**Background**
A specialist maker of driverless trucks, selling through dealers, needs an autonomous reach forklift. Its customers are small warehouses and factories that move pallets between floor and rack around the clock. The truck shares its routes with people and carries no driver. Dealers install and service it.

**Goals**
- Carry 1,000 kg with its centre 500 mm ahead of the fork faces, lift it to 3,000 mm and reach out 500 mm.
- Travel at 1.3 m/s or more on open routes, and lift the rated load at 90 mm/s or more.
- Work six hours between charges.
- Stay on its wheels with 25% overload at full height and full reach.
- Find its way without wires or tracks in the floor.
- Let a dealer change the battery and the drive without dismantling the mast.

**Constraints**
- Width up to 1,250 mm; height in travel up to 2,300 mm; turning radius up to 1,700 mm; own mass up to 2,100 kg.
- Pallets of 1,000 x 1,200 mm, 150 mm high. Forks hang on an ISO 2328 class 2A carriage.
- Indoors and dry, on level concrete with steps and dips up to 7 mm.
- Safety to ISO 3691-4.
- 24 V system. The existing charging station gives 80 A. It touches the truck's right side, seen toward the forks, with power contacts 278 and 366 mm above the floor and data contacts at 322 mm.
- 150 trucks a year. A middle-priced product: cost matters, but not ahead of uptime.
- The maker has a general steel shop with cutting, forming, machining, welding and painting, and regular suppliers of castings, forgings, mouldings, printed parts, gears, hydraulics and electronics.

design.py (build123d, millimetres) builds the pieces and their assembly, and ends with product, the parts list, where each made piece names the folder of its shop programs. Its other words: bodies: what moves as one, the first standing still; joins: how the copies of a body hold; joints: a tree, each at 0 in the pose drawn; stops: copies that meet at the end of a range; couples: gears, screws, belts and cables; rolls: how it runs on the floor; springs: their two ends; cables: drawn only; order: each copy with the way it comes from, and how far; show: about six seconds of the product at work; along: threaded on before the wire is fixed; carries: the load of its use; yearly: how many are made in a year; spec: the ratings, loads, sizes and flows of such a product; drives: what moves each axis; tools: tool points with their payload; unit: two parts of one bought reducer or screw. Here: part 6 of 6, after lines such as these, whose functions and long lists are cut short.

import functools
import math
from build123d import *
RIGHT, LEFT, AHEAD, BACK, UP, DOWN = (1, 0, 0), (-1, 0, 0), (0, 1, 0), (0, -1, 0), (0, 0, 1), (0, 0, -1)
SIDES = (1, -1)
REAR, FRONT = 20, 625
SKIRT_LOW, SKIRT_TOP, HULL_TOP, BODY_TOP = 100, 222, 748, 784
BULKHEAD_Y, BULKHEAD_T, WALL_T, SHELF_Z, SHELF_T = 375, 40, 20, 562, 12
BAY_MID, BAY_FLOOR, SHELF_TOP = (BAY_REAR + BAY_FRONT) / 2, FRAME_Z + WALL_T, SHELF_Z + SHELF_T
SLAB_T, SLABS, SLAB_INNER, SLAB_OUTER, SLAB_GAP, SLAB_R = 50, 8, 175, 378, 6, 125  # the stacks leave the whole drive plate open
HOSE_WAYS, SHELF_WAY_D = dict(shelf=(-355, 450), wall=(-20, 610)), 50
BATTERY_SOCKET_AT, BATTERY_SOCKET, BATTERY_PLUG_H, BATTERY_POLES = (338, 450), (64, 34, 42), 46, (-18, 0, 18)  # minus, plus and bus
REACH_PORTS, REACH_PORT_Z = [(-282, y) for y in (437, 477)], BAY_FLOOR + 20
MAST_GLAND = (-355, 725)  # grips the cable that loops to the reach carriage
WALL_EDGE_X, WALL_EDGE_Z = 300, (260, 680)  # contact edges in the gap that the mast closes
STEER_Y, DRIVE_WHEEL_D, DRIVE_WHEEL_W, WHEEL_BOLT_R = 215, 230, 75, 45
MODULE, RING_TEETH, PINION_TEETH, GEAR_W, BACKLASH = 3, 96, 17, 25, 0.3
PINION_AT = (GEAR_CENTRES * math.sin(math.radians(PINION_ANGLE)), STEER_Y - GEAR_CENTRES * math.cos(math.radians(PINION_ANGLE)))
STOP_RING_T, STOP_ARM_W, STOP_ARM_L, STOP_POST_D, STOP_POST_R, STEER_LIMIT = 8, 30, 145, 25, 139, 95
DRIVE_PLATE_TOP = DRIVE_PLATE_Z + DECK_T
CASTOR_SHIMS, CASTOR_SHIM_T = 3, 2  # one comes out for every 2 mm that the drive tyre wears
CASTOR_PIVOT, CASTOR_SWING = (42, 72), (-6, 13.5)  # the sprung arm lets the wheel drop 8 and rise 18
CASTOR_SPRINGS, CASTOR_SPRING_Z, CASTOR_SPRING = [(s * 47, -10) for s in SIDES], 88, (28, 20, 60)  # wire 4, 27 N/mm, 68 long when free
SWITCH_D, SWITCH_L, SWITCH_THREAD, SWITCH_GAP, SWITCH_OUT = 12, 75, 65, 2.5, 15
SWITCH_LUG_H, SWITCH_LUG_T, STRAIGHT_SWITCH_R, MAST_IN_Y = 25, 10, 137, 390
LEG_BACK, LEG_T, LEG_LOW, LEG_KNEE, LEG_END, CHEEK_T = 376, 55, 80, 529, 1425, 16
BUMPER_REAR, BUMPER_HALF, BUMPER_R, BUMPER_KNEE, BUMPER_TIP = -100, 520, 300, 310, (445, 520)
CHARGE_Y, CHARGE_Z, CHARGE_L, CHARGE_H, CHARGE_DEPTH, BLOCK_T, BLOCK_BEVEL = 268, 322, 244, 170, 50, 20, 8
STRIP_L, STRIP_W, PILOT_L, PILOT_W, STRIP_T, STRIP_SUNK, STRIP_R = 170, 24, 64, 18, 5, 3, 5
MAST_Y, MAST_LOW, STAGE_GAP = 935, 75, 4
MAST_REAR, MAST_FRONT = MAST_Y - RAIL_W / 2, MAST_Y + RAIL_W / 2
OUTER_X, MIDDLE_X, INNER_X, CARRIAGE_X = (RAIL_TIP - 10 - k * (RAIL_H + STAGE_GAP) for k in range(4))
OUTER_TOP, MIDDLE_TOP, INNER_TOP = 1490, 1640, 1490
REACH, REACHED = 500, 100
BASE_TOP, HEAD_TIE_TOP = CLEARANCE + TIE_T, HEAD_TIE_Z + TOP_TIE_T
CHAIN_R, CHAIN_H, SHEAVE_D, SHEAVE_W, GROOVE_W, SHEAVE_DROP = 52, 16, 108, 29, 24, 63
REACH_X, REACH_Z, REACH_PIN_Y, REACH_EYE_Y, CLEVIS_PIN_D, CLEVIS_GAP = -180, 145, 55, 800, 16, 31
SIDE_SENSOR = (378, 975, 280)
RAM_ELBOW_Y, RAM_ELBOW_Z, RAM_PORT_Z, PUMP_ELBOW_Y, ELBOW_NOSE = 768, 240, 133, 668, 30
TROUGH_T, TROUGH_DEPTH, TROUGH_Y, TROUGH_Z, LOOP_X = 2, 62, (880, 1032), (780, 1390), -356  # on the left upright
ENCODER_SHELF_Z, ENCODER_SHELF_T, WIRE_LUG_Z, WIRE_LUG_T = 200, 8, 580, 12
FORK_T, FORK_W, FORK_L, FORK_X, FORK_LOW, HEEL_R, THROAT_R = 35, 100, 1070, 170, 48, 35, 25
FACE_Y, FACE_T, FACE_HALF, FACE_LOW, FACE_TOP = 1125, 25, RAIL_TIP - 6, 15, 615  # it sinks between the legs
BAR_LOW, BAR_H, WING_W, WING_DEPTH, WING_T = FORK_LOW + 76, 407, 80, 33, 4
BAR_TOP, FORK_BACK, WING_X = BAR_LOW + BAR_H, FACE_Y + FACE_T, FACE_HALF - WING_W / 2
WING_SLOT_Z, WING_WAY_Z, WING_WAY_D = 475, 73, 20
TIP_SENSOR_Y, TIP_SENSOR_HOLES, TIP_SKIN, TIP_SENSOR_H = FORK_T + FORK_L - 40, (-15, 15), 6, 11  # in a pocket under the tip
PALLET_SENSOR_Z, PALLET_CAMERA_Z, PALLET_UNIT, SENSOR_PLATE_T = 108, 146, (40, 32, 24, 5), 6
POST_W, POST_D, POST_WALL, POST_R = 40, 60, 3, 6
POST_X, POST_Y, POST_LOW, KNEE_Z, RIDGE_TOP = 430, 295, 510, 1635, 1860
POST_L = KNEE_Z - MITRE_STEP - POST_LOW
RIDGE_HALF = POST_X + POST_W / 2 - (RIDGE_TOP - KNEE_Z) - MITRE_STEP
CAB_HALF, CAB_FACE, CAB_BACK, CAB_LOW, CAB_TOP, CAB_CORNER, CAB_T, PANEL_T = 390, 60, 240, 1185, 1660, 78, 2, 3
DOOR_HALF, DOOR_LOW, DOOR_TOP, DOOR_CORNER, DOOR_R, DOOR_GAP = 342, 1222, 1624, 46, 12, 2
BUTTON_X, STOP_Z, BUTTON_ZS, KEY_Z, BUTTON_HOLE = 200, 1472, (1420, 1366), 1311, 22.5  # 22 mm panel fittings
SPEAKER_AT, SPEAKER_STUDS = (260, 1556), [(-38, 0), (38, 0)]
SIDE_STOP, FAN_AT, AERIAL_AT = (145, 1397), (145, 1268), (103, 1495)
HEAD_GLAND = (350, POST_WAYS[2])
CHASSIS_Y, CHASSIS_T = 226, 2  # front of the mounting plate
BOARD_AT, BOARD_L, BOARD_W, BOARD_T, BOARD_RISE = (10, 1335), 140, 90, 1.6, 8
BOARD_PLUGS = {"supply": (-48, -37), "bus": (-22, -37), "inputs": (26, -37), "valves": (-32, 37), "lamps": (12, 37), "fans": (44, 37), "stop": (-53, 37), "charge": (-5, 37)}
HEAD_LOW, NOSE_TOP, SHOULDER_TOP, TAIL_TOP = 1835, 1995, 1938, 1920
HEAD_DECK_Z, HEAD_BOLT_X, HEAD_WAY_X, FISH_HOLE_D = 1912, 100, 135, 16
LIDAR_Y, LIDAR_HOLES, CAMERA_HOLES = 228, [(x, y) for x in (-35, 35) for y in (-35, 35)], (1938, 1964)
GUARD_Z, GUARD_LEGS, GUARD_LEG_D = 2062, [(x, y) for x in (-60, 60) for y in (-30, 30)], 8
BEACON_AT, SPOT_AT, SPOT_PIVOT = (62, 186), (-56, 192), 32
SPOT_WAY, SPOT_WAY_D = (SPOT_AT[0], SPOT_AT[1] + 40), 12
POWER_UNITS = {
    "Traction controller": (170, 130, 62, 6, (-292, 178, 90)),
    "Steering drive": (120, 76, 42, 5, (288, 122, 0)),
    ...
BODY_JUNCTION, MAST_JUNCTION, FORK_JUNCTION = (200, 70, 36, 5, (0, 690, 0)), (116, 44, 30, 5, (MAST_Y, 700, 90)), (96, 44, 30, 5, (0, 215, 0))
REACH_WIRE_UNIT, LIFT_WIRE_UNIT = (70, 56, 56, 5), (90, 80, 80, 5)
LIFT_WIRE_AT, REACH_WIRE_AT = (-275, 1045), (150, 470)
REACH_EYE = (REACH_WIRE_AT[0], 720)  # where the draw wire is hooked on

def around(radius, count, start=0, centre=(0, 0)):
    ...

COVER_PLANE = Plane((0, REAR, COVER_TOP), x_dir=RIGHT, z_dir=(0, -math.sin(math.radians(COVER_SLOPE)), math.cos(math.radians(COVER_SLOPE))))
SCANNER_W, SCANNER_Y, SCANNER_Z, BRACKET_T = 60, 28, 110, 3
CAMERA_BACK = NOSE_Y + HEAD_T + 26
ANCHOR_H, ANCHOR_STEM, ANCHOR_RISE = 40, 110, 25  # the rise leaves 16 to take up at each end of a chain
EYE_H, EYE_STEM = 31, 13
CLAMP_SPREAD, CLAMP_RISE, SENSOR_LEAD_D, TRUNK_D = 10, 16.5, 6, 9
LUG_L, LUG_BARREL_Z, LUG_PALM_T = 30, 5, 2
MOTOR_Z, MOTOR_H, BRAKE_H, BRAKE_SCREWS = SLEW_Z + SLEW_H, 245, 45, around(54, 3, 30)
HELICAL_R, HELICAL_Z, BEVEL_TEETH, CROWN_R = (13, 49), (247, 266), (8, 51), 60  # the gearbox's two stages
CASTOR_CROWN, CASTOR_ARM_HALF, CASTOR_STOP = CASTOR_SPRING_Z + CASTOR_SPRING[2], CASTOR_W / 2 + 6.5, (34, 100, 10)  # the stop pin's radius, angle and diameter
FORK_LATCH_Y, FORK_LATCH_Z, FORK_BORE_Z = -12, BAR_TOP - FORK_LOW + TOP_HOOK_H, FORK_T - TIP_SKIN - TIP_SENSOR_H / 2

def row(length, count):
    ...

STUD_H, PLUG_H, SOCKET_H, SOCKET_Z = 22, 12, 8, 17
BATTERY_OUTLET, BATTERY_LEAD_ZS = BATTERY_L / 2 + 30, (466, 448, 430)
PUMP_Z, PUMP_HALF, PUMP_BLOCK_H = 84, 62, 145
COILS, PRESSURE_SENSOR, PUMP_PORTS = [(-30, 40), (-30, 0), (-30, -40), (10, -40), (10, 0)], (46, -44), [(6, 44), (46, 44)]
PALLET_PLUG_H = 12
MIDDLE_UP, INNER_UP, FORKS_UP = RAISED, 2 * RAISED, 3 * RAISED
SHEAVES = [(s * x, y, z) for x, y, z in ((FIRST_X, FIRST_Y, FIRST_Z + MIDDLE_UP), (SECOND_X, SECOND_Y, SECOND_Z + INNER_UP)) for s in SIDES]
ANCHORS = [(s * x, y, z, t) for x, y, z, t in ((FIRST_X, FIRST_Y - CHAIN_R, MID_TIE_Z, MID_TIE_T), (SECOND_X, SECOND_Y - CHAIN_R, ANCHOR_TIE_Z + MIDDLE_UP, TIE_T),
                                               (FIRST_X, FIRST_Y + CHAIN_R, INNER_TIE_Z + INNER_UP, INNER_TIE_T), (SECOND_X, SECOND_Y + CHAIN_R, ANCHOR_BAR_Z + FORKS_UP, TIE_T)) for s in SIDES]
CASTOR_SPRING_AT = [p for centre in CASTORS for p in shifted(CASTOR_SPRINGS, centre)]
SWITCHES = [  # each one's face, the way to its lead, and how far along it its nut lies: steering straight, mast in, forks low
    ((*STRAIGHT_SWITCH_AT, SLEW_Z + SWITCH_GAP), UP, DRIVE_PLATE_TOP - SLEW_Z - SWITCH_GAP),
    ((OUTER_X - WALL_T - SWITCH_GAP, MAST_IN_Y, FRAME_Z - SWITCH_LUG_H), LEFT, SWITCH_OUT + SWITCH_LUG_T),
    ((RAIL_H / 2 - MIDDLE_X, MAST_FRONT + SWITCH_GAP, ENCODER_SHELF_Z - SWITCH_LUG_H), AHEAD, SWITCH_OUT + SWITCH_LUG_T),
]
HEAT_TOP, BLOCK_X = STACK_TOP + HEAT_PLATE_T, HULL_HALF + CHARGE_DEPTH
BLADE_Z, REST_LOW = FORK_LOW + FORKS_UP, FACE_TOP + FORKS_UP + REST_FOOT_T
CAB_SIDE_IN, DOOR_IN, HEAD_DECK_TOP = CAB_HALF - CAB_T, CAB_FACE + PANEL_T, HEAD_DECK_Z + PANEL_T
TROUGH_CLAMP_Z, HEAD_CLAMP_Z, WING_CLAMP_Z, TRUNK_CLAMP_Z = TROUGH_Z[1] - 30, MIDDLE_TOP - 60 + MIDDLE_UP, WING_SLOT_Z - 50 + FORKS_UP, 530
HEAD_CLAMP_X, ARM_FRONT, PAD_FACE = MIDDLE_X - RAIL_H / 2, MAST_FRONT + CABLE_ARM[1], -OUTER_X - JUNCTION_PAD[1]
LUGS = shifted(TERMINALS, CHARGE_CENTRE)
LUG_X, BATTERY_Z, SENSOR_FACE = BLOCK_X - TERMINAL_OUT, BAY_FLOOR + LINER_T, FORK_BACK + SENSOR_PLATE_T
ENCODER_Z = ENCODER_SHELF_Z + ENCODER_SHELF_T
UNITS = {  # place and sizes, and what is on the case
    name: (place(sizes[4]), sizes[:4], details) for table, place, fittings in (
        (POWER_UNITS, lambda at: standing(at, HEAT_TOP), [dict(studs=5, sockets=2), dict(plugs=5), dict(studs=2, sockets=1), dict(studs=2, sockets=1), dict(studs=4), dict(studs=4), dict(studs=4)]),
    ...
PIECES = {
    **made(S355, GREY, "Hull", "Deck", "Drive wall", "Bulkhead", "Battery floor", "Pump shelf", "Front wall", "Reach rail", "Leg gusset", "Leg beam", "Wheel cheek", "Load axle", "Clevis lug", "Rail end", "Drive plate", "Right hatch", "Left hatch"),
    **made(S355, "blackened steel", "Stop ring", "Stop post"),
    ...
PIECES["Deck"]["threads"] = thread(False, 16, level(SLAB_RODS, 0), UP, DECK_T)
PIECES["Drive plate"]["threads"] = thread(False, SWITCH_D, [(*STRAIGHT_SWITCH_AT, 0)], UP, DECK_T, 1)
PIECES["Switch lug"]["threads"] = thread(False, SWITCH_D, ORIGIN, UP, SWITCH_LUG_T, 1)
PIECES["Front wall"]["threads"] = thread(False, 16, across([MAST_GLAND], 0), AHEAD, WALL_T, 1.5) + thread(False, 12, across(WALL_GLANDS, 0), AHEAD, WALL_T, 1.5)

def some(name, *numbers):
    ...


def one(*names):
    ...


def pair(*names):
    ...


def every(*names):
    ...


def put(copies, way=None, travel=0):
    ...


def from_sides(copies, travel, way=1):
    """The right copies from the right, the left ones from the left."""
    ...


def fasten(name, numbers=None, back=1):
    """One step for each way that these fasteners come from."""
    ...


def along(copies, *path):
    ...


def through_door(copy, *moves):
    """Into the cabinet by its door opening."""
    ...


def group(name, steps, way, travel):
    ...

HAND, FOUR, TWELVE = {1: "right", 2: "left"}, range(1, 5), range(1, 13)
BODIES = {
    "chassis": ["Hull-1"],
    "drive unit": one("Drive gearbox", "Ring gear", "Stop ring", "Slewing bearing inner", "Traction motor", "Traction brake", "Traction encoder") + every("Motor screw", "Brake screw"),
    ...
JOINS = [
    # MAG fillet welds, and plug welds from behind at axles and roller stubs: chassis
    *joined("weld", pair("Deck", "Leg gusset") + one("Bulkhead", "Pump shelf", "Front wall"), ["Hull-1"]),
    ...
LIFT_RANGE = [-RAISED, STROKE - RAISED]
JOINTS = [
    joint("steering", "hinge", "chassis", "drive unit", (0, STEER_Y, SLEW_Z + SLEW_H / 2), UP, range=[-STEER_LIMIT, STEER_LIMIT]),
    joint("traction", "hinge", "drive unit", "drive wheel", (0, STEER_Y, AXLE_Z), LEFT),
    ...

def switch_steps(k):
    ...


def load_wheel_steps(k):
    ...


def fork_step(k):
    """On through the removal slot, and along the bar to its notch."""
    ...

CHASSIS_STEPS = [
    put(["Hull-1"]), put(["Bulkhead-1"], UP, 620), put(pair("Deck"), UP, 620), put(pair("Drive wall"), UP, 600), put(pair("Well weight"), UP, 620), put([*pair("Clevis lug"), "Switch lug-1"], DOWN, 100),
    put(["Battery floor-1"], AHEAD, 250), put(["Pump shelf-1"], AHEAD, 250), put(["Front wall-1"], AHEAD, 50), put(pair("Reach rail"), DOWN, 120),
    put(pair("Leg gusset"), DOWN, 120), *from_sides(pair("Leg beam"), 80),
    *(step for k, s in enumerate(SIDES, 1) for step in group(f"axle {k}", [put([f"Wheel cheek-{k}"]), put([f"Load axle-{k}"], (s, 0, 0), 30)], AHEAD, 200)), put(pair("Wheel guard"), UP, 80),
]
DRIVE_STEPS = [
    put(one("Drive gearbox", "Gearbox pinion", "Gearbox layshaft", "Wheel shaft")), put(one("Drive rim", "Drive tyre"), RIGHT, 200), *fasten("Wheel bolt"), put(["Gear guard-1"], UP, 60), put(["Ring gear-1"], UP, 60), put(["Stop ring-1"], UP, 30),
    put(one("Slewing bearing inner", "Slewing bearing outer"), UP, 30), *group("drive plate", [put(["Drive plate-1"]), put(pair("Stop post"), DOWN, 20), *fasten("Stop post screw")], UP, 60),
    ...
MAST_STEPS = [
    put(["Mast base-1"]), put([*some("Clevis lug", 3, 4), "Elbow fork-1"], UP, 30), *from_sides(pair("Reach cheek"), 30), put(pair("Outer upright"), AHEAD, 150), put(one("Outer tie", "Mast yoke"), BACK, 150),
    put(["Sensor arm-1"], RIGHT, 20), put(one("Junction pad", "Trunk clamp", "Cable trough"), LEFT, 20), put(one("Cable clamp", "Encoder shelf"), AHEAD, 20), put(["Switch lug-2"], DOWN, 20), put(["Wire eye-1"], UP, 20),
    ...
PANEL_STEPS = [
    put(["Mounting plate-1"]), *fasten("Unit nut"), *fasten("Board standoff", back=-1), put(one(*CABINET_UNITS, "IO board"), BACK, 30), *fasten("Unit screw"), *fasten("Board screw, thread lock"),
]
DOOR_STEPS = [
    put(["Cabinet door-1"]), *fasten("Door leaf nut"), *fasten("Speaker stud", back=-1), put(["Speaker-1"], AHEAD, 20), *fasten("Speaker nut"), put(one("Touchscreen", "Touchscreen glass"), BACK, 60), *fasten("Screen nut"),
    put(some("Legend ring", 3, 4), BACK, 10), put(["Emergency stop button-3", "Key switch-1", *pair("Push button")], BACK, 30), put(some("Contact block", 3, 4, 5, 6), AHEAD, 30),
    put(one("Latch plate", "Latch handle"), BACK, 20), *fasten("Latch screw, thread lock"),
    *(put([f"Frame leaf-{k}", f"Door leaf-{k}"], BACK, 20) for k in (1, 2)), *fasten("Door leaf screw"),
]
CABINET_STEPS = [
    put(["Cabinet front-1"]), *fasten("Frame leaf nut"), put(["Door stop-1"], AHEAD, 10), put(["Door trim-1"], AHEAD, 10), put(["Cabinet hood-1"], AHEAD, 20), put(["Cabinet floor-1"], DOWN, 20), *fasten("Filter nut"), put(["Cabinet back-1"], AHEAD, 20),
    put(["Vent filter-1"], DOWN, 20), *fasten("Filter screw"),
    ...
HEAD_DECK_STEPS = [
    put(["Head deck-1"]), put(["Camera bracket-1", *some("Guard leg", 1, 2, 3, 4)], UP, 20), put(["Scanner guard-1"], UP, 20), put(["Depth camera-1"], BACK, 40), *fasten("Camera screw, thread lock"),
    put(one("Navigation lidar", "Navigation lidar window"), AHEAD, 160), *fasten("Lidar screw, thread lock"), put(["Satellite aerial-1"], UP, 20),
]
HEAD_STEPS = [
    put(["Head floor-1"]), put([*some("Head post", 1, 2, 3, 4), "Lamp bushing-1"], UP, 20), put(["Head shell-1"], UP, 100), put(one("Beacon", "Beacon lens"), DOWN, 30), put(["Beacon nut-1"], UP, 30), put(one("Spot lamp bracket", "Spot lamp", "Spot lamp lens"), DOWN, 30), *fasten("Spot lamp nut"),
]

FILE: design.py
ARCH_STEPS = [
    put(["Ridge-1"]), put(pair("Ridge bush"), UP, 50), *from_sides(pair("Rafter"), 50), put(pair("Post"), DOWN, 50), *from_sides(pair("Post foot"), 20, -1), put(pair("Cross bar"), BACK, 40), put(some("Cabinet spacer", *FOUR), BACK, 20), put(pair("Post plug"), DOWN, 30),
    *from_sides(some("Cable bushing", *range(3, 9)), 15, -1),
]
DOOR_OPEN = {copy: [0, -2 * DOOR_HALF, 0] for copy in BODIES["door"] + ["Latch handle-1"]}
ORDER = [
    *CHASSIS_STEPS,
    *(put(some("Castor shim", 2 * k + 1, 2 * k + 2), DOWN, 100) for k in range(CASTOR_SHIMS)),
    *(put([f"Castor {name}-{k}" for name in ("plate", "fork", "arm", "hub", "tyre")] + some("Castor spring", 2 * k - 1, 2 * k), DOWN, 200) for k in (1, 2)),
    put(every("Castor bolt, thread lock"), DOWN, 180), *switch_steps(2),
    *load_wheel_steps(1), *load_wheel_steps(2), *from_sides(pair("Axle cap"), 20), *fasten("Axle screw, thread lock"),
    *group("scanner", [put(["Scanner bracket-1"]), *fasten("Scanner bracket nut"), put(one("Obstacle scanner", "Obstacle scanner window"), BACK, 60), *fasten("Scanner screw, thread lock")], AHEAD, 100), *fasten("Scanner bracket screw"),
    put(one("Reach cylinder", "Reach rod"), DOWN, 200), put(["Clevis pin-1"], RIGHT, 65), put(["Clevis clip-1"], DOWN, 30), put(["Reach encoder-1"], DOWN, 150), *fasten("Reach encoder screw, thread lock"),
    *(put(some("Counterweight", 2 * k + 1, 2 * k + 2), UP, 600) for k in range(SLABS)),
    put(one("Right heat plate", "Left heat plate"), UP, 200), *fasten("Tie rod"), *fasten("Tie rod washer"), *fasten("Tie rod nut"),
    put(one(*POWER_UNITS, "Pump controller"), UP, 220), *fasten("Controller screw, thread lock"), *fasten("Switchgear screw, thread lock"), put(["Body junction box-1"], UP, 150), *fasten("Body junction screw, thread lock"),
    # the drive unit goes in, and comes out for service, over the skirt and between the stacks, under the cabinet
    {"group": "drive unit", "steps": DRIVE_STEPS}, along(["@drive unit"], (0, 0, SKIRT_TOP + 20), (0, -400, 0)), *fasten("Drive plate screw"),
    put(one("Battery socket", "Shelf bushing"), UP, 220), *fasten("Battery socket screw, thread lock"),
    put(one("Pump and valve block", "Pump motor", "Oil tank"), UP, 220), *fasten("Pump screw"), put(["Cable bushing-10"], AHEAD, 15), put(["Pump elbow-1"], AHEAD, 80),
    put(["Battery liner-1"], RIGHT, 700), *(along([f"Liner screw-{k}"], (0, 0, 20), (620, 0, 0)) for k in FOUR), put(["Battery-1"], RIGHT, 750),
    *(along(some("Battery screw, thread lock", 2 * k - 1, 2 * k), (0, 0, 38), (s * 200, 0, 0)) for k, s in enumerate(SIDES, 1)), along(["Battery plug-1"], (0, 0, -30), (120, 0, 0)),
    put(["Mast cable gland-1", *some("Lead gland", 2, 3), *pair("Wall edge")], AHEAD, 15), *group("mast", MAST_STEPS, AHEAD, 1000), put(["Clevis pin-2"], RIGHT, 65), put(["Clevis clip-2"], UP, 30),
    *(step for k in (1, 2) for step in group(f"rail end {k}", [put([f"Rail end-{k}"]), put([f"Buffer spacer-{k}"], BACK, 15), put([f"Reach buffer-{k}"], BACK, 15), *fasten("Buffer screw", [k])], AHEAD, 70)), *fasten("Rail end screw"),
    fork_step(1), fork_step(2), put(pair("Fork latch"), UP, 50), put(pair("Fork tip photocell"), DOWN, 20), *fasten("Photocell screw, thread lock"),
    put(["Sensor plate-1"], AHEAD, 30), *fasten("Sensor plate screw"), put(one("Pallet sensor", "Pallet camera"), AHEAD, 30), *fasten("Pallet sensor screw, nylon patch"),
    *group("backrest", [put(["Backrest hoop-1"]), put(["Backrest rail-1"], BACK, 30), put(some("Backrest bar", 1, 2, 3, 4), BACK, 30), put(pair("Backrest foot"), DOWN, 20)], UP, 50), *fasten("Backrest screw"),
    *group("bumper", [put(["Bumper carrier-1"]), put(some("Bumper post", *FOUR), UP, 30), put(["Bumper rim-1"], DOWN, 40), put(["Bumper edge-1"], DOWN, 40)], DOWN, 120), *fasten("Bumper screw"),
    *from_sides(pair("Leg edge"), 30), put(["Lead gland-1"], RIGHT, 20), put(["Right hatch-1"], RIGHT, 20), put(["Left hatch-1"], LEFT, 20), *fasten("Hatch screw"),
    *(step for k in (1, 2) for step in group(f"stay {k}", [put([f"Cover stay-{k}"]), *fasten("Stay nut", [k])], UP, 80)), *fasten("Stay screw, thread lock"),
    {"group": "cover", "steps": [put(["Rear cover-1"]), put(pair("Cover tongue"), AHEAD, 300), put(["Cover cap-1"], COVER_PLANE.z_dir, 20), *fasten("Cap screw")]},
    {"put": ["@cover"], "path": [[0, 0, 22], [0, -400, 0]]}, *fasten("Cover screw"), put(["Battery lid-1"], UP, 50), *fasten("Lid screw, thread lock"), put(pair("Cable bushing"), UP, 15),
    put(["Charging box-1"], RIGHT, 20),
    *group("charging block", [put(["Charging block-1"]), *(step for k in (1, 2) for step in group(f"strip {k}", [put([f"Charging strip-{k}"]), put([f"Charging terminal-{k}"], LEFT, 10)], RIGHT, 40)),
                              put(pair("Pilot contact"), RIGHT, 10), *fasten("Contact screw"), *fasten("Contact washer"), *fasten("Contact nut"),
                              put(pair("Cable lug"), LEFT, 15), *fasten("Lug washer"), *fasten("Lug screw")], RIGHT, 40),
    put(some("Block sleeve", 1, 2, 3, 4), RIGHT, 75), *fasten("Charging block washer"), *fasten("Charging block screw"),
    *group("arch", ARCH_STEPS, UP, 350), *fasten("Post bolt"), *group("cabinet", CABINET_STEPS, BACK, 250), *fasten("Cabinet screw"),
    *group("panel", PANEL_STEPS, BACK, 250), *fasten("Plate screw, thread lock"), *group("door", DOOR_STEPS, BACK, 100), *fasten("Frame leaf screw"),
    *({**through_door(copy, (0, 20, 0), (60, 0, 0)), "aside": DOOR_OPEN} for copy in one("Latch cam", "Cam screw, thread lock")),
    *group("head", HEAD_STEPS, BACK, 150), *fasten("Head bolt"), *fasten("Head nut"), put(["Cable bushing-9"], UP, 120), *group("head deck", HEAD_DECK_STEPS, UP, 130), *fasten("Head deck screw, thread lock"),
]


def chain(k, fixed_on, sheave_on, lifted):
    """Leaf chain LH1044 from its anchor over sheave k to what it lifts: 12.1 kN at most, breaking load 66.7 kN or more."""
    (x, y, z), ends = SHEAVES[k - 1], (ANCHORS[k - 1], ANCHORS[k + 3])
    r = CHAIN_R + 0.5
    arc = [[sheave_on, [x, y - r * math.cos(a), z + r * math.sin(a)], [0, math.sin(a), math.cos(a)]] for a in (n * math.pi / 4 for n in range(5))]
    start, end = ([a, b, c + t + ANCHOR_RISE + ANCHOR_H] for a, b, c, t in ends)
    return {"d": CHAIN_H, "finish": "blackened steel", "through": [[fixed_on, start, UP], *arc, [lifted, end, DOWN]]}


BEND = 3.5  # least bend radius, in diameters
RED, DARK, SHIELDED, BUS, HOSE = "#a01c18 rubber", "black rubber", "#d9701a rubber", "#4b4d52 rubber", "#151515 rubber"


def port(x, y, z, way, body="chassis"):
    return Vector(x, y, z), Vector(way), body

def on_unit(name, point, way):
    place = UNITS[name][0]
    return port(*(place * Pos(*point)).position, (Rot(place.orientation) * Pos(*way)).position, {"Mast junction box": "outer mast", "Fork junction box": "fork carriage"}.get(name, "chassis"))


def stud(name, k, way=UP):
    """A lug on a unit's k-th stud, leaving this way."""
    _, (length, _, height, _), details = UNITS[name]
    top, _, body = on_unit(name, (row(length, details["studs"])[k - 1], 0, height + STUD_H), UP)
    return port(*(top if way == UP else top + Vector(way) * 4 - Vector(0, 0, 3)), way, body)


def plug(name, k):
    _, (length, _, height, _), details = UNITS[name]
    return on_unit(name, (row(length, details["plugs"])[k - 1], 0, height + PLUG_H), UP)


def socket(name, k):
    """A unit's k-th socket; those on its far side count negative."""
    _, (length, width, _, _), details = UNITS[name]
    side, count = (-1, details["sockets"]) if k > 0 else (1, details["far_sockets"])
    return on_unit(name, (row(length, count)[abs(k) - 1], side * (width / 2 + SOCKET_H), SOCKET_Z), (0, side, 0))


def board_plug(name, offset=0):
    x, z = BOARD_PLUGS[name]
    return port(BOARD_AT[0] + x + offset, CHASSIS_Y - BOARD_RISE - BOARD_T, BOARD_AT[1] + z, BACK)


def behind_door(x, z, depth):
    return port(x, DOOR_IN + depth, z, AHEAD, "door")


def lead(d, finish, start, corners, end, radius=0):
    """A cable or hose from port to port; a corner that names a body goes with it, as do those after it."""
    radius = radius or BEND * d
    points = [start[::2], (start[0] + start[1] * radius, start[2])]
    for corner in corners:
        points.append((Vector(corner[:3]), corner[3] if corner[3:] else points[-1][1]))
    points += [(end[0] + end[1] * radius, end[2]), end[::2]]
    ways = [(b - a).normalized() for (a, _), (b, _) in zip(points, points[1:])]
    through = [(*points[0], ways[0])]
    for (corner, body), before, after in zip(points[1:], ways, ways[1:]):
        tangent = radius * math.tan(math.radians(before.get_angle(after)) / 2)
        through += [(corner - before * tangent, body, before), (corner + after * tangent, body, after)]
    through.append((*points[-1], ways[-1]))
    kept = [this for this, last in zip(through, [None, *through]) if not last or (this[0] - last[0]).length > 1]
    kept[-1] = through[-1]
    return {"d": d, "finish": finish, "through": [[body, [round(v, 1) for v in point], [round(v, 3) for v in way]] for point, body, way in kept]}


def straight(d, finish, start, end):
    """A draw wire, a pipe or a short link."""
    way = [round(v, 3) for v in (end[0] - start[0]).normalized()]
    return {"d": d, "finish": finish, "through": [[body, [round(v, 1) for v in point], way] for point, _, body in (start, end)]}


def quarter(d, finish, start, end):
    """A short lead in one bend."""
    return {"d": d, "finish": finish, "through": [[body, list(point), list(way * s)] for s, (point, way, body) in zip(SIDES, (start, end))]}


TROUGH_LOOP_LOW, CARRIAGE_LOOP_LOW, TRUNK_LOOP_LOW = 880, 450, 300


def up_the_mast(lane):
    """The way of one of the carriage's two cables, lane 1 or -1: a loop in the trough, over the head tie, a loop to the carriage, and down inside its wing."""
    off, x, head = lane * CLAMP_SPREAD, LOOP_X + lane * CLAMP_SPREAD, MIDDLE_TOP + MIDDLE_UP + 4
    feed, fixed, moving, front, wing = TROUGH_Y[0] - 26, TROUGH_Y[0] + TROUGH_T + CLAMP_RISE, ARM_FRONT + CLAMP_RISE, MAST_FRONT + CLAMP_RISE, FACE_Y - CLAMP_RISE
    slot, way, inside = WING_SLOT_Z + FORKS_UP, WING_WAY_Z + FORKS_UP, FORK_BACK + WING_DEPTH / 2
    return [(x, feed, TROUGH_Z[0] + 20), (x, feed, TROUGH_Z[1] + 30), (x, fixed, TROUGH_Z[1] + 30), (x, fixed, TROUGH_LOOP_LOW), (x, moving, TROUGH_LOOP_LOW),
            (x, moving, head, "middle mast"), (off - MIDDLE_X, 845 - off, head), (HEAD_CLAMP_X - off, 845 - off, head), (HEAD_CLAMP_X - off, front, head),
            (HEAD_CLAMP_X - off, front, HEAD_CLAMP_Z - 40), (HEAD_CLAMP_X - off, front, CARRIAGE_LOOP_LOW, "inner mast"), (WING_X - off, wing, CARRIAGE_LOOP_LOW),
            (WING_X - off, wing, slot, "fork carriage"), (WING_X - off, inside, slot), (WING_X - 0.4 * off, inside, way), (WING_X - 0.4 * off, FACE_Y - 32 + 0.4 * off, way)]


def along_the_fork(s):
    z = BLADE_Z + FORK_BORE_Z
    return [(s * FORK_X, FACE_Y - 22, z)], port(s * FORK_X, FORK_BACK + TIP_SENSOR_Y - 25, z, BACK, "fork carriage")


def pallet_plug(x, z):
    return port(x, SENSOR_FACE - PALLET_PLUG_H, z + FORKS_UP, BACK, "fork carriage")


def coil(k, way):
    x, y = COILS[k - 1]
    return port(*(Vector(x, BAY_MID + y, VALVE_Z) + Vector(way) * 18), way)


def battery_pole(k, way):
    """The k-th pole on the socket's top, or under the plug."""
    x, y = BATTERY_SOCKET_AT
    return port(x + BATTERY_POLES[k - 1], y, SHELF_Z + (BATTERY_SOCKET[2] if way == UP else -BATTERY_PLUG_H), way)


def switch(k, body="chassis"):
    face, way, _ = SWITCHES[k - 1]
    return port(*(Vector(face) + Vector(way) * SWITCH_L), way, body)


def up_the_arch(k):
    """The way of the k-th of six cables from the cabinet's back through post, rafter and ridge into the head."""
    (x, z), y = around(5, 6, 0, HEAD_GLAND)[k - 1], POST_Y + 4.2 * (k - 3.5)
    ridge = RIDGE_TOP - POST_W / 2
    return [(x, CAB_BACK - 40, z), (x, y, z), (POST_X, y, HEAD_GLAND[1]), (POST_X, y, POST_LOW + POST_L), (RIDGE_HALF, y, ridge), (HEAD_WAY_X, y, ridge), (HEAD_WAY_X, y, RIDGE_TOP + 24)]


PUMP_TOP, VALVE_Z = SHELF_TOP + PUMP_BLOCK_H, SHELF_TOP + PUMP_BLOCK_H + 34
MOTOR_BOX, SCREEN_BACK, BLOCK_BACK = MOTOR_Z + MOTOR_H - 5, 42 - PANEL_T, 46
SCREW_END, SERVO_PLUGS = BLOCK_X + BLOCK_T + STRIP_T - STRIP_SUNK - 30, (PINION_AT[0] - 39, DRIVE_PLATE_TOP + 210)
TRUNK_X, ENCODER_LEAD_Z = -OUTER_X - CLAMP_RISE, MOTOR_Z + MOTOR_H + BRAKE_H + 14
HOSE_L, HOSE_R = 900, 150  # the lift hose is DN8 2SC, which bends to 85; at full reach, with its ferrules, it is bent to 120
HOSE_SPAN = math.hypot(RAM_ELBOW_Y - PUMP_ELBOW_Y, HOSE_WAYS["wall"][1] - RAM_ELBOW_Z)
HOSE_X = (HOSE_L - HOSE_SPAN + (4 - math.pi) * HOSE_R + HOSE_WAYS["wall"][0]) / 2 + ELBOW_NOSE
FORKS = "Fork junction box"
BODY, MAST, STRIP, SAFETY, COMPUTER, ROUTER = "Body junction box", "Mast junction box", "Terminal strip", "Safety controller", "Navigation computer", "Radio router"

# Rails
#   24 V power: battery (160 Ah), plug and socket, 300 A fuse, main contactor (400 A), drive fuse block; back by the minus busbar; 50 mm2.
#   Traction and pump together draw 230 A, and 400 A for the seconds of a start.
#   24 V charge, 80 A: charging strips, charge contactor, 100 A fuse; 16 mm2. The pilot contacts are the charger's CAN link.
#   24 V control, 15 A: 20 A fuse, 6 mm2, body junction box, right harness, terminal strip; the key switch works the strip's relay.
#   24 V logic, 8 A: isolated converter, for computer, safety controller, router, screen, lidar, scanner, camera and encoders.
# Drives
#   Traction motor, 1.5 kW, 200 A peak: traction controller (150 A fuse, 35 mm2), three phases of 25 mm2; brake (1 A) and encoder on its first socket.
#   Steering motor, 400 W, 55 A peak: steering drive (40 A fuse, 10 mm2), one cable for the motor and one for its encoder.
#   Pump motor, 2.2 kW, 150 A: pump controller (150 A fuse, 35 mm2).
#   Lift, lowering and reach valves (1.2 A each): IO board, right harness, body junction box. The lift valve is shut while the mast reaches.
#   The drives, the battery's board, the pressure sensor and both draw-wire encoders share the CAN bus of the body junction box.
# Stop circuit
#   By the left harness it holds the main contactor's coil, the drives' safe torque off and the holding valve, which lies in line with the
#   lowering valve. Its relay contacts, on the IO board's stop plug, carry the supply of all other valves. At a stop the brake falls in.
# Safe speed, to ISO 3691-4
#   The safety encoder on the traction motor and three safety switches reach the safety controller in two channels, by the left harness:
#   steering within 6 degrees of straight, mast within 30 of drawn in, forks under 380. Only while all three are made, and the truck runs
#   scanner first, may it do 1.5 m/s. Forks first, steered, reached out or raised it is stopped above 0.3 m/s, from which it brakes in 0.1 m.
# Load
#   1,000 kg takes 12.1 MPa to hold, and 13.8 MPa to lift at an efficiency of 0.9 and 0.3 MPa lost in the line. The pressure sensor stops the lift
#   at 14.8 MPa, which is 1,100 kg, and the relief valve at 16 MPa, 1,210 to 1,290 kg; the truck would tip at 1,420 kg.
#   Lowering stops when the pressure falls under that of the empty mast, so that no chain goes slack. The lift encoder reads the carriage itself.
# Others
#   IO board: charge contactor's coil, beacon, spot lamp, fans, push buttons, side sensor and pallet sensor.
#   Computer: screen, speaker and depth camera. Router: lidar, the three aerials, and the pallet camera by pairs in the right harness and the mast's trunk.
CABLES = [
    *(chain(k, "outer mast", "middle mast", "inner mast") for k in (1, 2)),
    *(chain(k, "middle mast", "inner mast", "fork carriage") for k in (3, 4)),
    straight(1, "steel", port(*LIFT_WIRE_AT, ENCODER_Z + LIFT_WIRE_UNIT[2], UP, "outer mast"), port(*LIFT_WIRE_AT, WIRE_LUG_Z + FORKS_UP - EYE_H, DOWN, "fork carriage")),
    straight(1, "steel", port(REACH_WIRE_AT[0], REACH_WIRE_AT[1] + REACH_WIRE_UNIT[1] / 2, BASE_TOP + EYE_H - 3, AHEAD), port(REACH_EYE[0], REACH_EYE[1] - 3, BASE_TOP + EYE_H - 3, BACK, "outer mast")),
    # Hydraulics: the lift hose swings between its two swivels, clear of wall and mast
    lead(15, HOSE, port(HOSE_WAYS["wall"][0] + ELBOW_NOSE, PUMP_ELBOW_Y, HOSE_WAYS["wall"][1], RIGHT),
         [(HOSE_X, PUMP_ELBOW_Y, HOSE_WAYS["wall"][1]), (HOSE_X, RAM_ELBOW_Y, RAM_ELBOW_Z, "outer mast")],
         port(ELBOW_NOSE, RAM_ELBOW_Y, RAM_ELBOW_Z, RIGHT, "outer mast"), HOSE_R),
    lead(10, HOSE, port(PUMP_PORTS[0][0], BAY_MID + PUMP_PORTS[0][1], PUMP_TOP, UP), [(-34, 592, 756), (-345, 585, 750), (-350, 462, 680), (-350, 462, 480), (-282, 477, 340)], port(*REACH_PORTS[1], REACH_PORT_Z, UP)),
    lead(10, HOSE, port(PUMP_PORTS[1][0], BAY_MID + PUMP_PORTS[1][1], PUMP_TOP, UP), [(0, 598, 768), (-360, 595, 765), (-362, 445, 690), (-362, 445, 480), (-282, 437, 340)], port(*REACH_PORTS[0], REACH_PORT_Z, UP)),
    # Battery, fuses, contactor and drives
    *(quarter(d, finish, port(BATTERY_OUTLET, BATTERY_SOCKET_AT[1], z, RIGHT), battery_pole(k, DOWN)) for k, (d, finish, z) in enumerate(zip((13, 13, 5), (DARK, RED, BUS), BATTERY_LEAD_ZS), 1)),
    lead(13, RED, battery_pole(2, UP), [(338, 450, 698), (298, 365, 698)], stud("Main fuse", 4, AHEAD)),
    lead(13, DARK, battery_pole(1, UP), [], stud("Minus busbar", 4, AHEAD)),
    straight(13, RED, stud("Main fuse", 2, BACK), stud("Main contactor", 2, AHEAD)),
    straight(13, RED, stud("Main contactor", 1, LEFT), stud("Drive fuse", 3, RIGHT)),
    lead(11, RED, stud("Drive fuse", 4, LEFT), [(100, 328, 700), (-250, 328, 698)], stud("Traction controller", 5, AHEAD)),
    lead(11, DARK, stud("Minus busbar", 1, LEFT), [(150, 322, 655), (-130, 322, 665), (-200, 230, 690)], stud("Traction controller", 4, RIGHT)),
    lead(11, RED, stud("Drive fuse", 2), [(196, 250, 742), (196, 360, 722), (250, 440, 715), (330, 470, 700)], stud("Pump controller", 1)),
    lead(11, DARK, stud("Minus busbar", 3, AHEAD), [(290, 450, 687)], stud("Pump controller", 3)),
    lead(11, RED, stud("Pump controller", 1, LEFT), [(296, 517, 722)], port(230, BAY_MID - 20, SHELF_TOP + PUMP_Z + 70, RIGHT)),
    lead(11, DARK, stud("Pump controller", 2), [(330, 535, 730)], port(230, BAY_MID + 20, SHELF_TOP + PUMP_Z + 70, RIGHT)),
    lead(10, SHIELDED, port(-15, STEER_Y + 81, MOTOR_BOX, UP, "drive unit"), [(-10, 285, 690), (-20, 200, 712), (-130, 120, 705, "chassis")], stud("Traction controller", 1, RIGHT)),
    lead(10, SHIELDED, port(0, STEER_Y + 81, MOTOR_BOX, UP, "drive unit"), [(5, 285, 712), (-10, 200, 728), (-130, 150, 715, "chassis")], stud("Traction controller", 2, RIGHT)),
    lead(10, SHIELDED, port(15, STEER_Y + 81, MOTOR_BOX, UP, "drive unit"), [(20, 285, 725), (0, 210, 745), (-130, 180, 725, "chassis")], stud("Traction controller", 3, RIGHT)),
    lead(6, BUS, port(0, STEER_Y - 29, ENCODER_LEAD_Z, BACK, "drive unit"),
         [(0, 130, 680), (-20, 50, 690), (-120, 110, 635, "chassis"), (-160, 135, 632)],
         socket("Traction controller", 1)),
    lead(5, RED, port(-29, STEER_Y, ENCODER_LEAD_Z, LEFT, "drive unit"), [(-90, 190, 672), (-140, 230, 645), (-100, 290, 625, "chassis"), (-62, 330, 622)], socket(BODY, 3)),
    lead(12, SHIELDED, port(SERVO_PLUGS[0], PINION_AT[1] + 9, SERVO_PLUGS[1], UP), [(75, 105, 715), (180, 120, 712)], plug("Steering drive", 1)),
    lead(6, BUS, port(SERVO_PLUGS[0], PINION_AT[1] - 9, SERVO_PLUGS[1], UP), [(70, 80, 700), (240, 100, 705)], plug("Steering drive", 2)),
    lead(8, RED, stud("Drive fuse", 1), [(280, 140, 733)], plug("Steering drive", 4)),
    lead(8, DARK, stud("Minus busbar", 2), [(280, 320, 735), (335, 160, 725)], plug("Steering drive", 5)),
    # Charging
    lead(8, RED, port(LUG_X - LUG_BARREL_Z, LUGS[1][0] + LUG_L, LUGS[1][1], AHEAD), [(430, 312, 328), (372, 308, 330), (340, 300, 400), (340, 300, 698)], stud("Charge contactor", 2, AHEAD), 24),
    straight(8, RED, stud("Charge contactor", 1, AHEAD), stud("Main fuse", 3, BACK)),
    lead(8, DARK, port(LUG_X - LUG_BARREL_Z, LUGS[0][0] + LUG_L, LUGS[0][1], AHEAD), [(430, 306, 318), (372, 312, 318), (356, 335, 380), (356, 344, 654)], stud("Minus busbar", 4, RIGHT), 24),
    lead(4, BUS, port(SCREW_END, CHARGE_Y + 45, CHARGE_Z, LEFT), [(370, 320, 322), (340, 362, 420), (340, 362, 760), (130, 362, 765)], socket(BODY, -11)),
    lead(4, BUS, port(SCREW_END, CHARGE_Y - 25, CHARGE_Z, LEFT), [(415, 294, 322), (370, 296, 322), (340, 350, 450), (340, 350, 770), (130, 350, 772)], socket(BODY, -10)),
    # Body junction box
    lead(6, RED, stud("Main fuse", 1, LEFT), [(170, 320, 670), (125, 345, 626)], socket(BODY, 13)),
    lead(6, DARK, stud("Minus busbar", 1, BACK), [(180, 314, 635), (110, 330, 626)], socket(BODY, 12)),
    lead(4, BUS, socket("Main contactor", 1), [(294, 266, 626), (150, 266, 622), (70, 325, 618)], socket(BODY, 10)),
    lead(4, BUS, socket("Charge contactor", 1), [(286, 162, 646), (286, 262, 646), (150, 260, 634), (55, 320, 624)], socket(BODY, 9)),
    lead(5, BUS, plug("Steering drive", 3), [(270, 100, 690), (170, 105, 690), (120, 170, 680), (95, 270, 645), (45, 310, 618)], socket(BODY, 8)),
    lead(5, BUS, socket("Traction controller", 2), [(-130, 300, 626)], socket(BODY, 1)),
    lead(5, BUS, port(0, SCANNER_Y + SCANNER_W / 2, SCANNER_Z + 18, AHEAD), [(150, 80, 140), (170, 180, 160), (160, 362, 160), (-31, 362, 160), (-31, 370, 220), (-31, 370, 610)], socket(BODY, 5)),
    lead(5, BUS, port(REACH_WIRE_AT[0], REACH_WIRE_AT[1] - REACH_WIRE_UNIT[1] / 2, REACH_Z, BACK), [(-15, 371, 148), (-15, 370, 610)], socket(BODY, 6)),
    lead(5, RED, switch(1), [(-46, 350, 580)], socket(BODY, 4)),
    lead(5, RED, switch(2), [(40, MAST_IN_Y, 168), (0, 370, 168), (0, 370, 610)], socket(BODY, 7)),
    lead(4, BUS, coil(1, LEFT), [(-90, 500, 755)], socket(BODY, -1)),
    lead(4, BUS, coil(2, LEFT), [(-73, 470, 755)], socket(BODY, -2)),
    lead(4, BUS, coil(3, BACK), [(-54, 400, 755)], socket(BODY, -3)),
    lead(4, BUS, coil(4, BACK), [(-36, 400, 755)], socket(BODY, -4)),
    lead(4, BUS, coil(5, RIGHT), [(40, 440, 768), (-18, 400, 768)], socket(BODY, -5)),
    lead(4, BUS, port(PRESSURE_SENSOR[0], BAY_MID + PRESSURE_SENSOR[1], PUMP_TOP + 26, UP), [(0, 400, 760)], socket(BODY, -6)),
    lead(5, BUS, socket("Pump controller", 1), [(280, 440, 600), (240, 425, 650), (190, 428, 750), (90, 425, 760), (36, 390, 758)], socket(BODY, -8)),
    lead(5, BUS, battery_pole(3, UP), [(365, 436, 680), (345, 428, 765), (100, 430, 772), (55, 395, 768)], socket(BODY, -9)),
    lead(6, DARK, port(BUMPER_TIP[0] + 27, BUMPER_TIP[1] - 20, SKIRT_LOW, UP),
         [(470, 440, 160), (454, 355, 210), (441, 320, 220), (362, 320, 220), (372, 369, 400), (372, 369, 624), (100, 369, 622)],
         socket(BODY, 11)),
    lead(4, DARK, port(WALL_EDGE_X, FRONT + 12, WALL_EDGE_Z[1], UP),
         [(WALL_EDGE_X, FRONT + 42, 698), (WALL_EDGE_X, FRONT + 42, MAST_GLAND[1]), (WALL_EDGE_X, 585, MAST_GLAND[1]), (200, 580, 765), (70, 440, 775), (18, 400, 772)], socket(BODY, -7)),
    lead(4, DARK, port(-WALL_EDGE_X, FRONT + 12, WALL_EDGE_Z[1], UP),
         [(-WALL_EDGE_X, FRONT + 42, 698), (-WALL_EDGE_X, FRONT + 42, MAST_GLAND[1]), (-WALL_EDGE_X, 590, MAST_GLAND[1]), (-330, 582, 715), (-330, 400, 660), (-200, 350, 645), (-110, 335, 624)], socket(BODY, 2)),
    # The trunk hangs outboard of the reach carriage, from its gland in the wall to its clamp on the upright
    lead(TRUNK_D, DARK, port(-BODY_JUNCTION[0] / 2, BULKHEAD_Y - 23, 672, LEFT),
         [(-250, 362, 672), (-335, 430, 700), (MAST_GLAND[0], 540, MAST_GLAND[1]), (MAST_GLAND[0], FRONT + 60, MAST_GLAND[1]), (MAST_GLAND[0], FRONT + 70, TRUNK_LOOP_LOW),
          (TRUNK_X, MAST_Y, TRUNK_LOOP_LOW, "outer mast"), (TRUNK_X, MAST_Y, TRUNK_CLAMP_Z + 50), (-406, MAST_Y, TRUNK_CLAMP_Z + 55)],
         plug(MAST, 1)),
    # Mast and carriage
    lead(5, BUS, port(LIFT_WIRE_AT[0] - LIFT_WIRE_UNIT[0] / 2, LIFT_WIRE_AT[1], ENCODER_Z + 50, LEFT, "outer mast"), [(-338, 985, 300), (-326, 980, 630), (-392, 975, 671)], plug(MAST, 2)),
    lead(5, RED, switch(3, "outer mast"), [(-350, 1100, 210), (-350, 995, 300), (-326, 988, 400), (-326, 988, 650), (-392, 985, 690)], plug(MAST, 3)),
    lead(5, DARK, plug(MAST, 4),
         [(-390, 870, 710), (-301, 874, 700), (-296, 874, 480), (-296, 750, 114), (296, 750, 114), (296, 750, 200), (326, 765, 204), (326, 870, 260), (378, 900, 303)],
         port(SIDE_SENSOR[0], SIDE_SENSOR[1] - 16, SIDE_SENSOR[2] + 23, BACK, "outer mast")),
    lead(SENSOR_LEAD_D, DARK, plug(MAST, 5), [(-395, 860, 736), *up_the_mast(1), (38, FACE_Y - 28, WING_WAY_Z + FORKS_UP + 30)], socket(FORKS, 5)),
    lead(SENSOR_LEAD_D, BUS, plug(MAST, 6), [(-395, 880, 756), *up_the_mast(-1), (10, FACE_Y - 40, WING_WAY_Z + FORKS_UP + 20), (10, FACE_Y - 30, PALLET_CAMERA_Z + FORKS_UP)], pallet_plug(10, PALLET_CAMERA_Z)),
    lead(5, DARK, socket(FORKS, 4), *along_the_fork(1)),
    lead(5, DARK, socket(FORKS, 1), *along_the_fork(-1)),
    lead(4, DARK, socket(FORKS, 2), [(-17, FACE_Y - 17, PALLET_CAMERA_Z + FORKS_UP)], pallet_plug(-10, PALLET_CAMERA_Z)),
    lead(4, DARK, socket(FORKS, 3), [(0, FACE_Y - 17, PALLET_SENSOR_Z + FORKS_UP)], pallet_plug(0, PALLET_SENSOR_Z)),
    # Harnesses, inside the posts
    lead(14, DARK, port(BODY_JUNCTION[0] / 2, BULKHEAD_Y - 23, 700, RIGHT),
         [(290, 296, 720), (356, 305, 794), (435, 295, 850), (435, 300, 1090), (390, 290, 1120), (310, 190, 1110), (310, 175, 1160), (310, 174, 1210)],
         socket(STRIP, 7)),
    lead(14, DARK, port(-BODY_JUNCTION[0] / 2, BULKHEAD_Y - 23, 700, LEFT),
         [(-290, 300, 710), (-355, 305, 793), (-432, 295, 850), (-440, 310, 1090), (-393, 280, 1112), (-310, 175, 1110), (-310, 175, 1180), (-310, 175, 1250), (-120, 170, 1320), (-20, 200, 1380)],
         socket(SAFETY, 1)),
    # Cabinet
    lead(6, RED, socket(STRIP, -7), [], socket("Converter", 2)),
    lead(6, RED, socket(STRIP, -5), [], socket("Converter", 1)),
    lead(5, BUS, socket(STRIP, -1), [], socket(SAFETY, 5)),
    lead(5, BUS, socket(STRIP, -2), [(120, 180, 1400), (-30, 200, 1410)], socket(COMPUTER, 6)),
    lead(5, BUS, socket(STRIP, 1), [(100, 200, 1260), (-160, 210, 1260)], socket(ROUTER, 3)),
    lead(5, RED, socket(STRIP, 2), [(110, 190, 1270), (-20, 180, 1290)], board_plug("supply")),
    lead(5, BUS, socket(STRIP, 3), [(130, 180, 1280)], board_plug("inputs", 8)),
    lead(5, BUS, socket(STRIP, -3), [(140, 190, 1380), (0, 198, 1370)], board_plug("valves")),
    lead(4, BUS, socket(STRIP, -4), [(150, 170, 1395), (20, 175, 1385)], board_plug("charge")),
    lead(5, RED, socket(SAFETY, 3), [(40, 185, 1420), (-43, 185, 1400)], board_plug("stop")),
    lead(5, BUS, socket(STRIP, 4), [(150, 165, 1265), (-200, 170, 1255)], socket(ROUTER, 1)),
    lead(5, BUS, socket(SAFETY, 2), [(20, 195, 1390), (-10, 180, 1320)], board_plug("bus")),
    lead(5, BUS, socket(COMPUTER, 1), [], socket(ROUTER, -2)),
    lead(3, DARK, socket(ROUTER, -1), [(-290, 160, 1440), (-340, 110, 1480)], port(10 - CAB_HALF, *AERIAL_AT, RIGHT)),
    lead(3, DARK, socket(ROUTER, 2), [(-170, 180, 1250), (300, 130, 1260), (330, 110, 1470)], port(CAB_HALF - 10, *AERIAL_AT, LEFT)),
    lead(4, DARK, board_plug("fans", 3), [(180, 160, 1340), (320, 150, 1280)], port(CAB_SIDE_IN - 25, *FAN_AT, LEFT)),
    lead(4, DARK, board_plug("fans", -3), [(0, 160, 1350), (-320, 145, 1270)], port(25 - CAB_SIDE_IN, *FAN_AT, RIGHT)),
    lead(4, RED, socket(SAFETY, -4), [(270, 160, 1590), (310, 150, 1450)], port(CAB_SIDE_IN - BLOCK_BACK, *SIDE_STOP, LEFT)),
    lead(4, RED, socket(SAFETY, -1), [(-280, 150, 1590), (-310, 150, 1450)], port(BLOCK_BACK - CAB_SIDE_IN, *SIDE_STOP, RIGHT)),
    # Door: each hangs in a loop by the hinges
    lead(4, RED, socket(SAFETY, 4), [(150, 190, 1430), (330, 180, 1450), (340, 120, 1560), (260, 130, 1520, "door")], behind_door(BUTTON_X, STOP_Z, BLOCK_BACK)),
    lead(4, BUS, board_plug("inputs", -8), [(150, 160, 1310), (320, 130, 1300), (340, 130, 1440), (260, 130, 1430, "door")], behind_door(BUTTON_X, BUTTON_ZS[0], BLOCK_BACK)),
    lead(4, BUS, behind_door(BUTTON_X, BUTTON_ZS[0] - 12, BLOCK_BACK), [], behind_door(BUTTON_X, BUTTON_ZS[1], BLOCK_BACK)),
    lead(5, RED, socket(STRIP, 5), [(250, 170, 1230), (330, 130, 1230), (330, 100, 1370), (260, 130, 1340, "door")], behind_door(BUTTON_X, KEY_Z, BLOCK_BACK)),
    lead(7, DARK, socket(COMPUTER, 5), [(10, 160, 1410), (330, 130, 1490), (320, 100, 1610), (150, 130, 1540, "door")], behind_door(90, 1480, SCREEN_BACK)),
    lead(3, BUS, socket(COMPUTER, 4), [(-50, 160, 1420), (290, 150, 1470), (350, 140, 1520), (340, 130, 1590), (280, 130, 1590, "door")], behind_door(*SPEAKER_AT, 32)),
    # Head
    lead(4, BUS, socket(ROUTER, -4), [(-90, 160, 1410), (290, 160, 1380), *up_the_arch(1), (40, 240, 1900)], port(4, LIDAR_Y, HEAD_DECK_TOP, DOWN)),
    lead(4, RED, socket(STRIP, -6), [(290, 165, 1395), *up_the_arch(6), (40, 255, 1892)], port(-4, LIDAR_Y, HEAD_DECK_TOP, DOWN)),
    lead(4, DARK, socket(COMPUTER, 3), [(-80, 170, 1400), (290, 160, 1390), *up_the_arch(2), (70, 260, 1905)], port(0, CAMERA_BACK, 1898, AHEAD)),
    lead(4, RED, board_plug("lamps", 5), [(290, 150, 1345), *up_the_arch(3), (110, 260, 1911)], port(*BEACON_AT, HEAD_LOW + 16, UP)),
    lead(4, RED, board_plug("lamps", -5), [(270, 157, 1305), *up_the_arch(4), (-40, 270, 1880), (*SPOT_WAY, 1865), (*SPOT_WAY, 1815)], port(SPOT_AT[0], SPOT_AT[1] + 16, HEAD_LOW - 44, UP, "spot lamp")),
    lead(4, DARK, socket(ROUTER, -3), [(-100, 150, 1410), (290, 140, 1350), *up_the_arch(5), (90, 260, 1910), (90, 250, 1930), (80, 230, 2070)], port(23, LIDAR_Y, GUARD_Z + 8, RIGHT)),
    # From each tip of the bumper to the edge on the leg
    *({"d": 4, "finish": DARK, "through": [["chassis", [s * (BUMPER_TIP[0] + 12), BUMPER_TIP[1] + 4, 86], [-s * 0.34, 0.94, 0]], ["chassis", [s * (LEG_BACK + LEG_T + 15), LEG_KNEE + 15, 86], [-s * 0.5, 0.87, 0]]]} for s in SIDES),
]

product = {
    "name": "Autonomous reach forklift AGV, 1000 kg",
    "yearly": 150,
    "pieces": PIECES,
    "bodies": BODIES,
    "joins": JOINS,
    "joints": JOINTS,
    "stops": [
        *({"joint": "steering", "at": s * STEER_LIMIT, "between": ["Stop ring-1", f"Stop post-{k}"]} for k, s in enumerate(SIDES, 1)),
        {"joint": "reach", "at": -REACHED, "between": ["Reach rod-1", "Reach cylinder-1"]},
        {"joint": "reach", "at": REACH - REACHED, "between": ["Reach rod-1", "Reach cylinder-1"]},
        *({"joint": "lift", "at": end, "between": ["Lift rod-1", "Lift cylinder-1"]} for end in LIFT_RANGE),
        *({"joint": f"{hand} castor arm", "at": end, "between": [f"Castor arm-{k}", f"Castor fork-{k}"]} for k, hand in HAND.items() for end in CASTOR_SWING),
        {"joint": "door", "at": 0, "between": ["Cabinet door-1", "Door stop-1"]},
        {"joint": "door", "at": 180, "between": ["Door leaf-1", "Frame leaf-1"]},
    ],
    "springs": [{"copy": f"Castor spring-{k}", "from": [f"{hand} castor", [x, y, CASTOR_CROWN]], "to": [f"{hand} castor arm", [x, y, CASTOR_SPRING_Z]]}
                for k, (hand, (x, y)) in enumerate(zip(("right", "right", "left", "left"), CASTOR_SPRING_AT), 1)],
    "couples": [
        {"follows": "pinion", "drive": "steering", "ratio": -RING_TEETH / PINION_TEETH, "between": ["Steering pinion-1", "Ring gear-1"]},
        {"follows": "layshaft", "drive": "traction", "ratio": BEVEL_TEETH[1] / BEVEL_TEETH[0], "between": ["Gearbox layshaft-1", "Wheel shaft-1"], "unit": True},
        {"follows": "traction rotor", "drive": "layshaft", "ratio": -HELICAL_R[1] / HELICAL_R[0], "between": ["Gearbox pinion-1", "Gearbox layshaft-1"], "unit": True},
        {"follows": "inner lift", "drive": "lift", "ratio": 1, "cable": True},
        {"follows": "fork lift", "drive": "inner lift", "ratio": 1, "cable": True},
    ],
    "drives": [
        {"joint": "traction", "by": ["Traction motor-1", "Traction rotor-1"], "rated": 108, "peak": 320, "speed": 750, "brake": True},
        {"joint": "steering", "by": ["Steering motor-1", "Steering shaft-1"], "rated": 250, "peak": 500, "speed": 60},
        {"joint": "reach", "by": ["Reach cylinder-1", "Reach rod-1"], "rated": 4000, "peak": 5400, "speed": 80, "brake": True},
        {"joint": "lift", "by": ["Lift cylinder-1", "Lift rod-1"], "rated": 45000, "peak": 48000, "speed": 35, "brake": True},
    ],
    "tools": [{"on": "Fork-1", "at": [0, FORK_BACK + FORK_T + 500, BLADE_Z + FORK_T], "payload_kg": 1000}],
    "rolls": {"along": list(AHEAD), "driven_by": "traction",
              "wheels": [["traction", "Drive tyre-1"], *([f"{hand} {wheel}", f"{tyre}-{k}"] for k, hand in HAND.items() for wheel, tyre in (("load wheel", "Load tyre"), ("castor wheel", "Castor tyre")))]},
    "cables": CABLES,
    "order": ORDER,
    "show": [
        {"move": {"traction": 220, "lift": 60}, "seconds": 1.5},
        {"move": {"lift": 600}, "seconds": 1.8},
        {"move": {"reach": REACH - REACHED}, "seconds": 1},
        {"move": {"lift": 640}, "seconds": 0.4},
        {"move": {"reach": -REACHED}, "seconds": 1},
        {"move": {"traction": 0, "lift": 0}, "seconds": 1.8},
        {"move": {"steering": 90}, "seconds": 0.8},
    ],
    "carries": [{"on": pair("Fork"), "newtons": 9810}],
    "spec": {"size": [1100, 2385, 2090], "grams": 1875000, "volts": 24, "watts": 4400, "run_hours": 6},
}
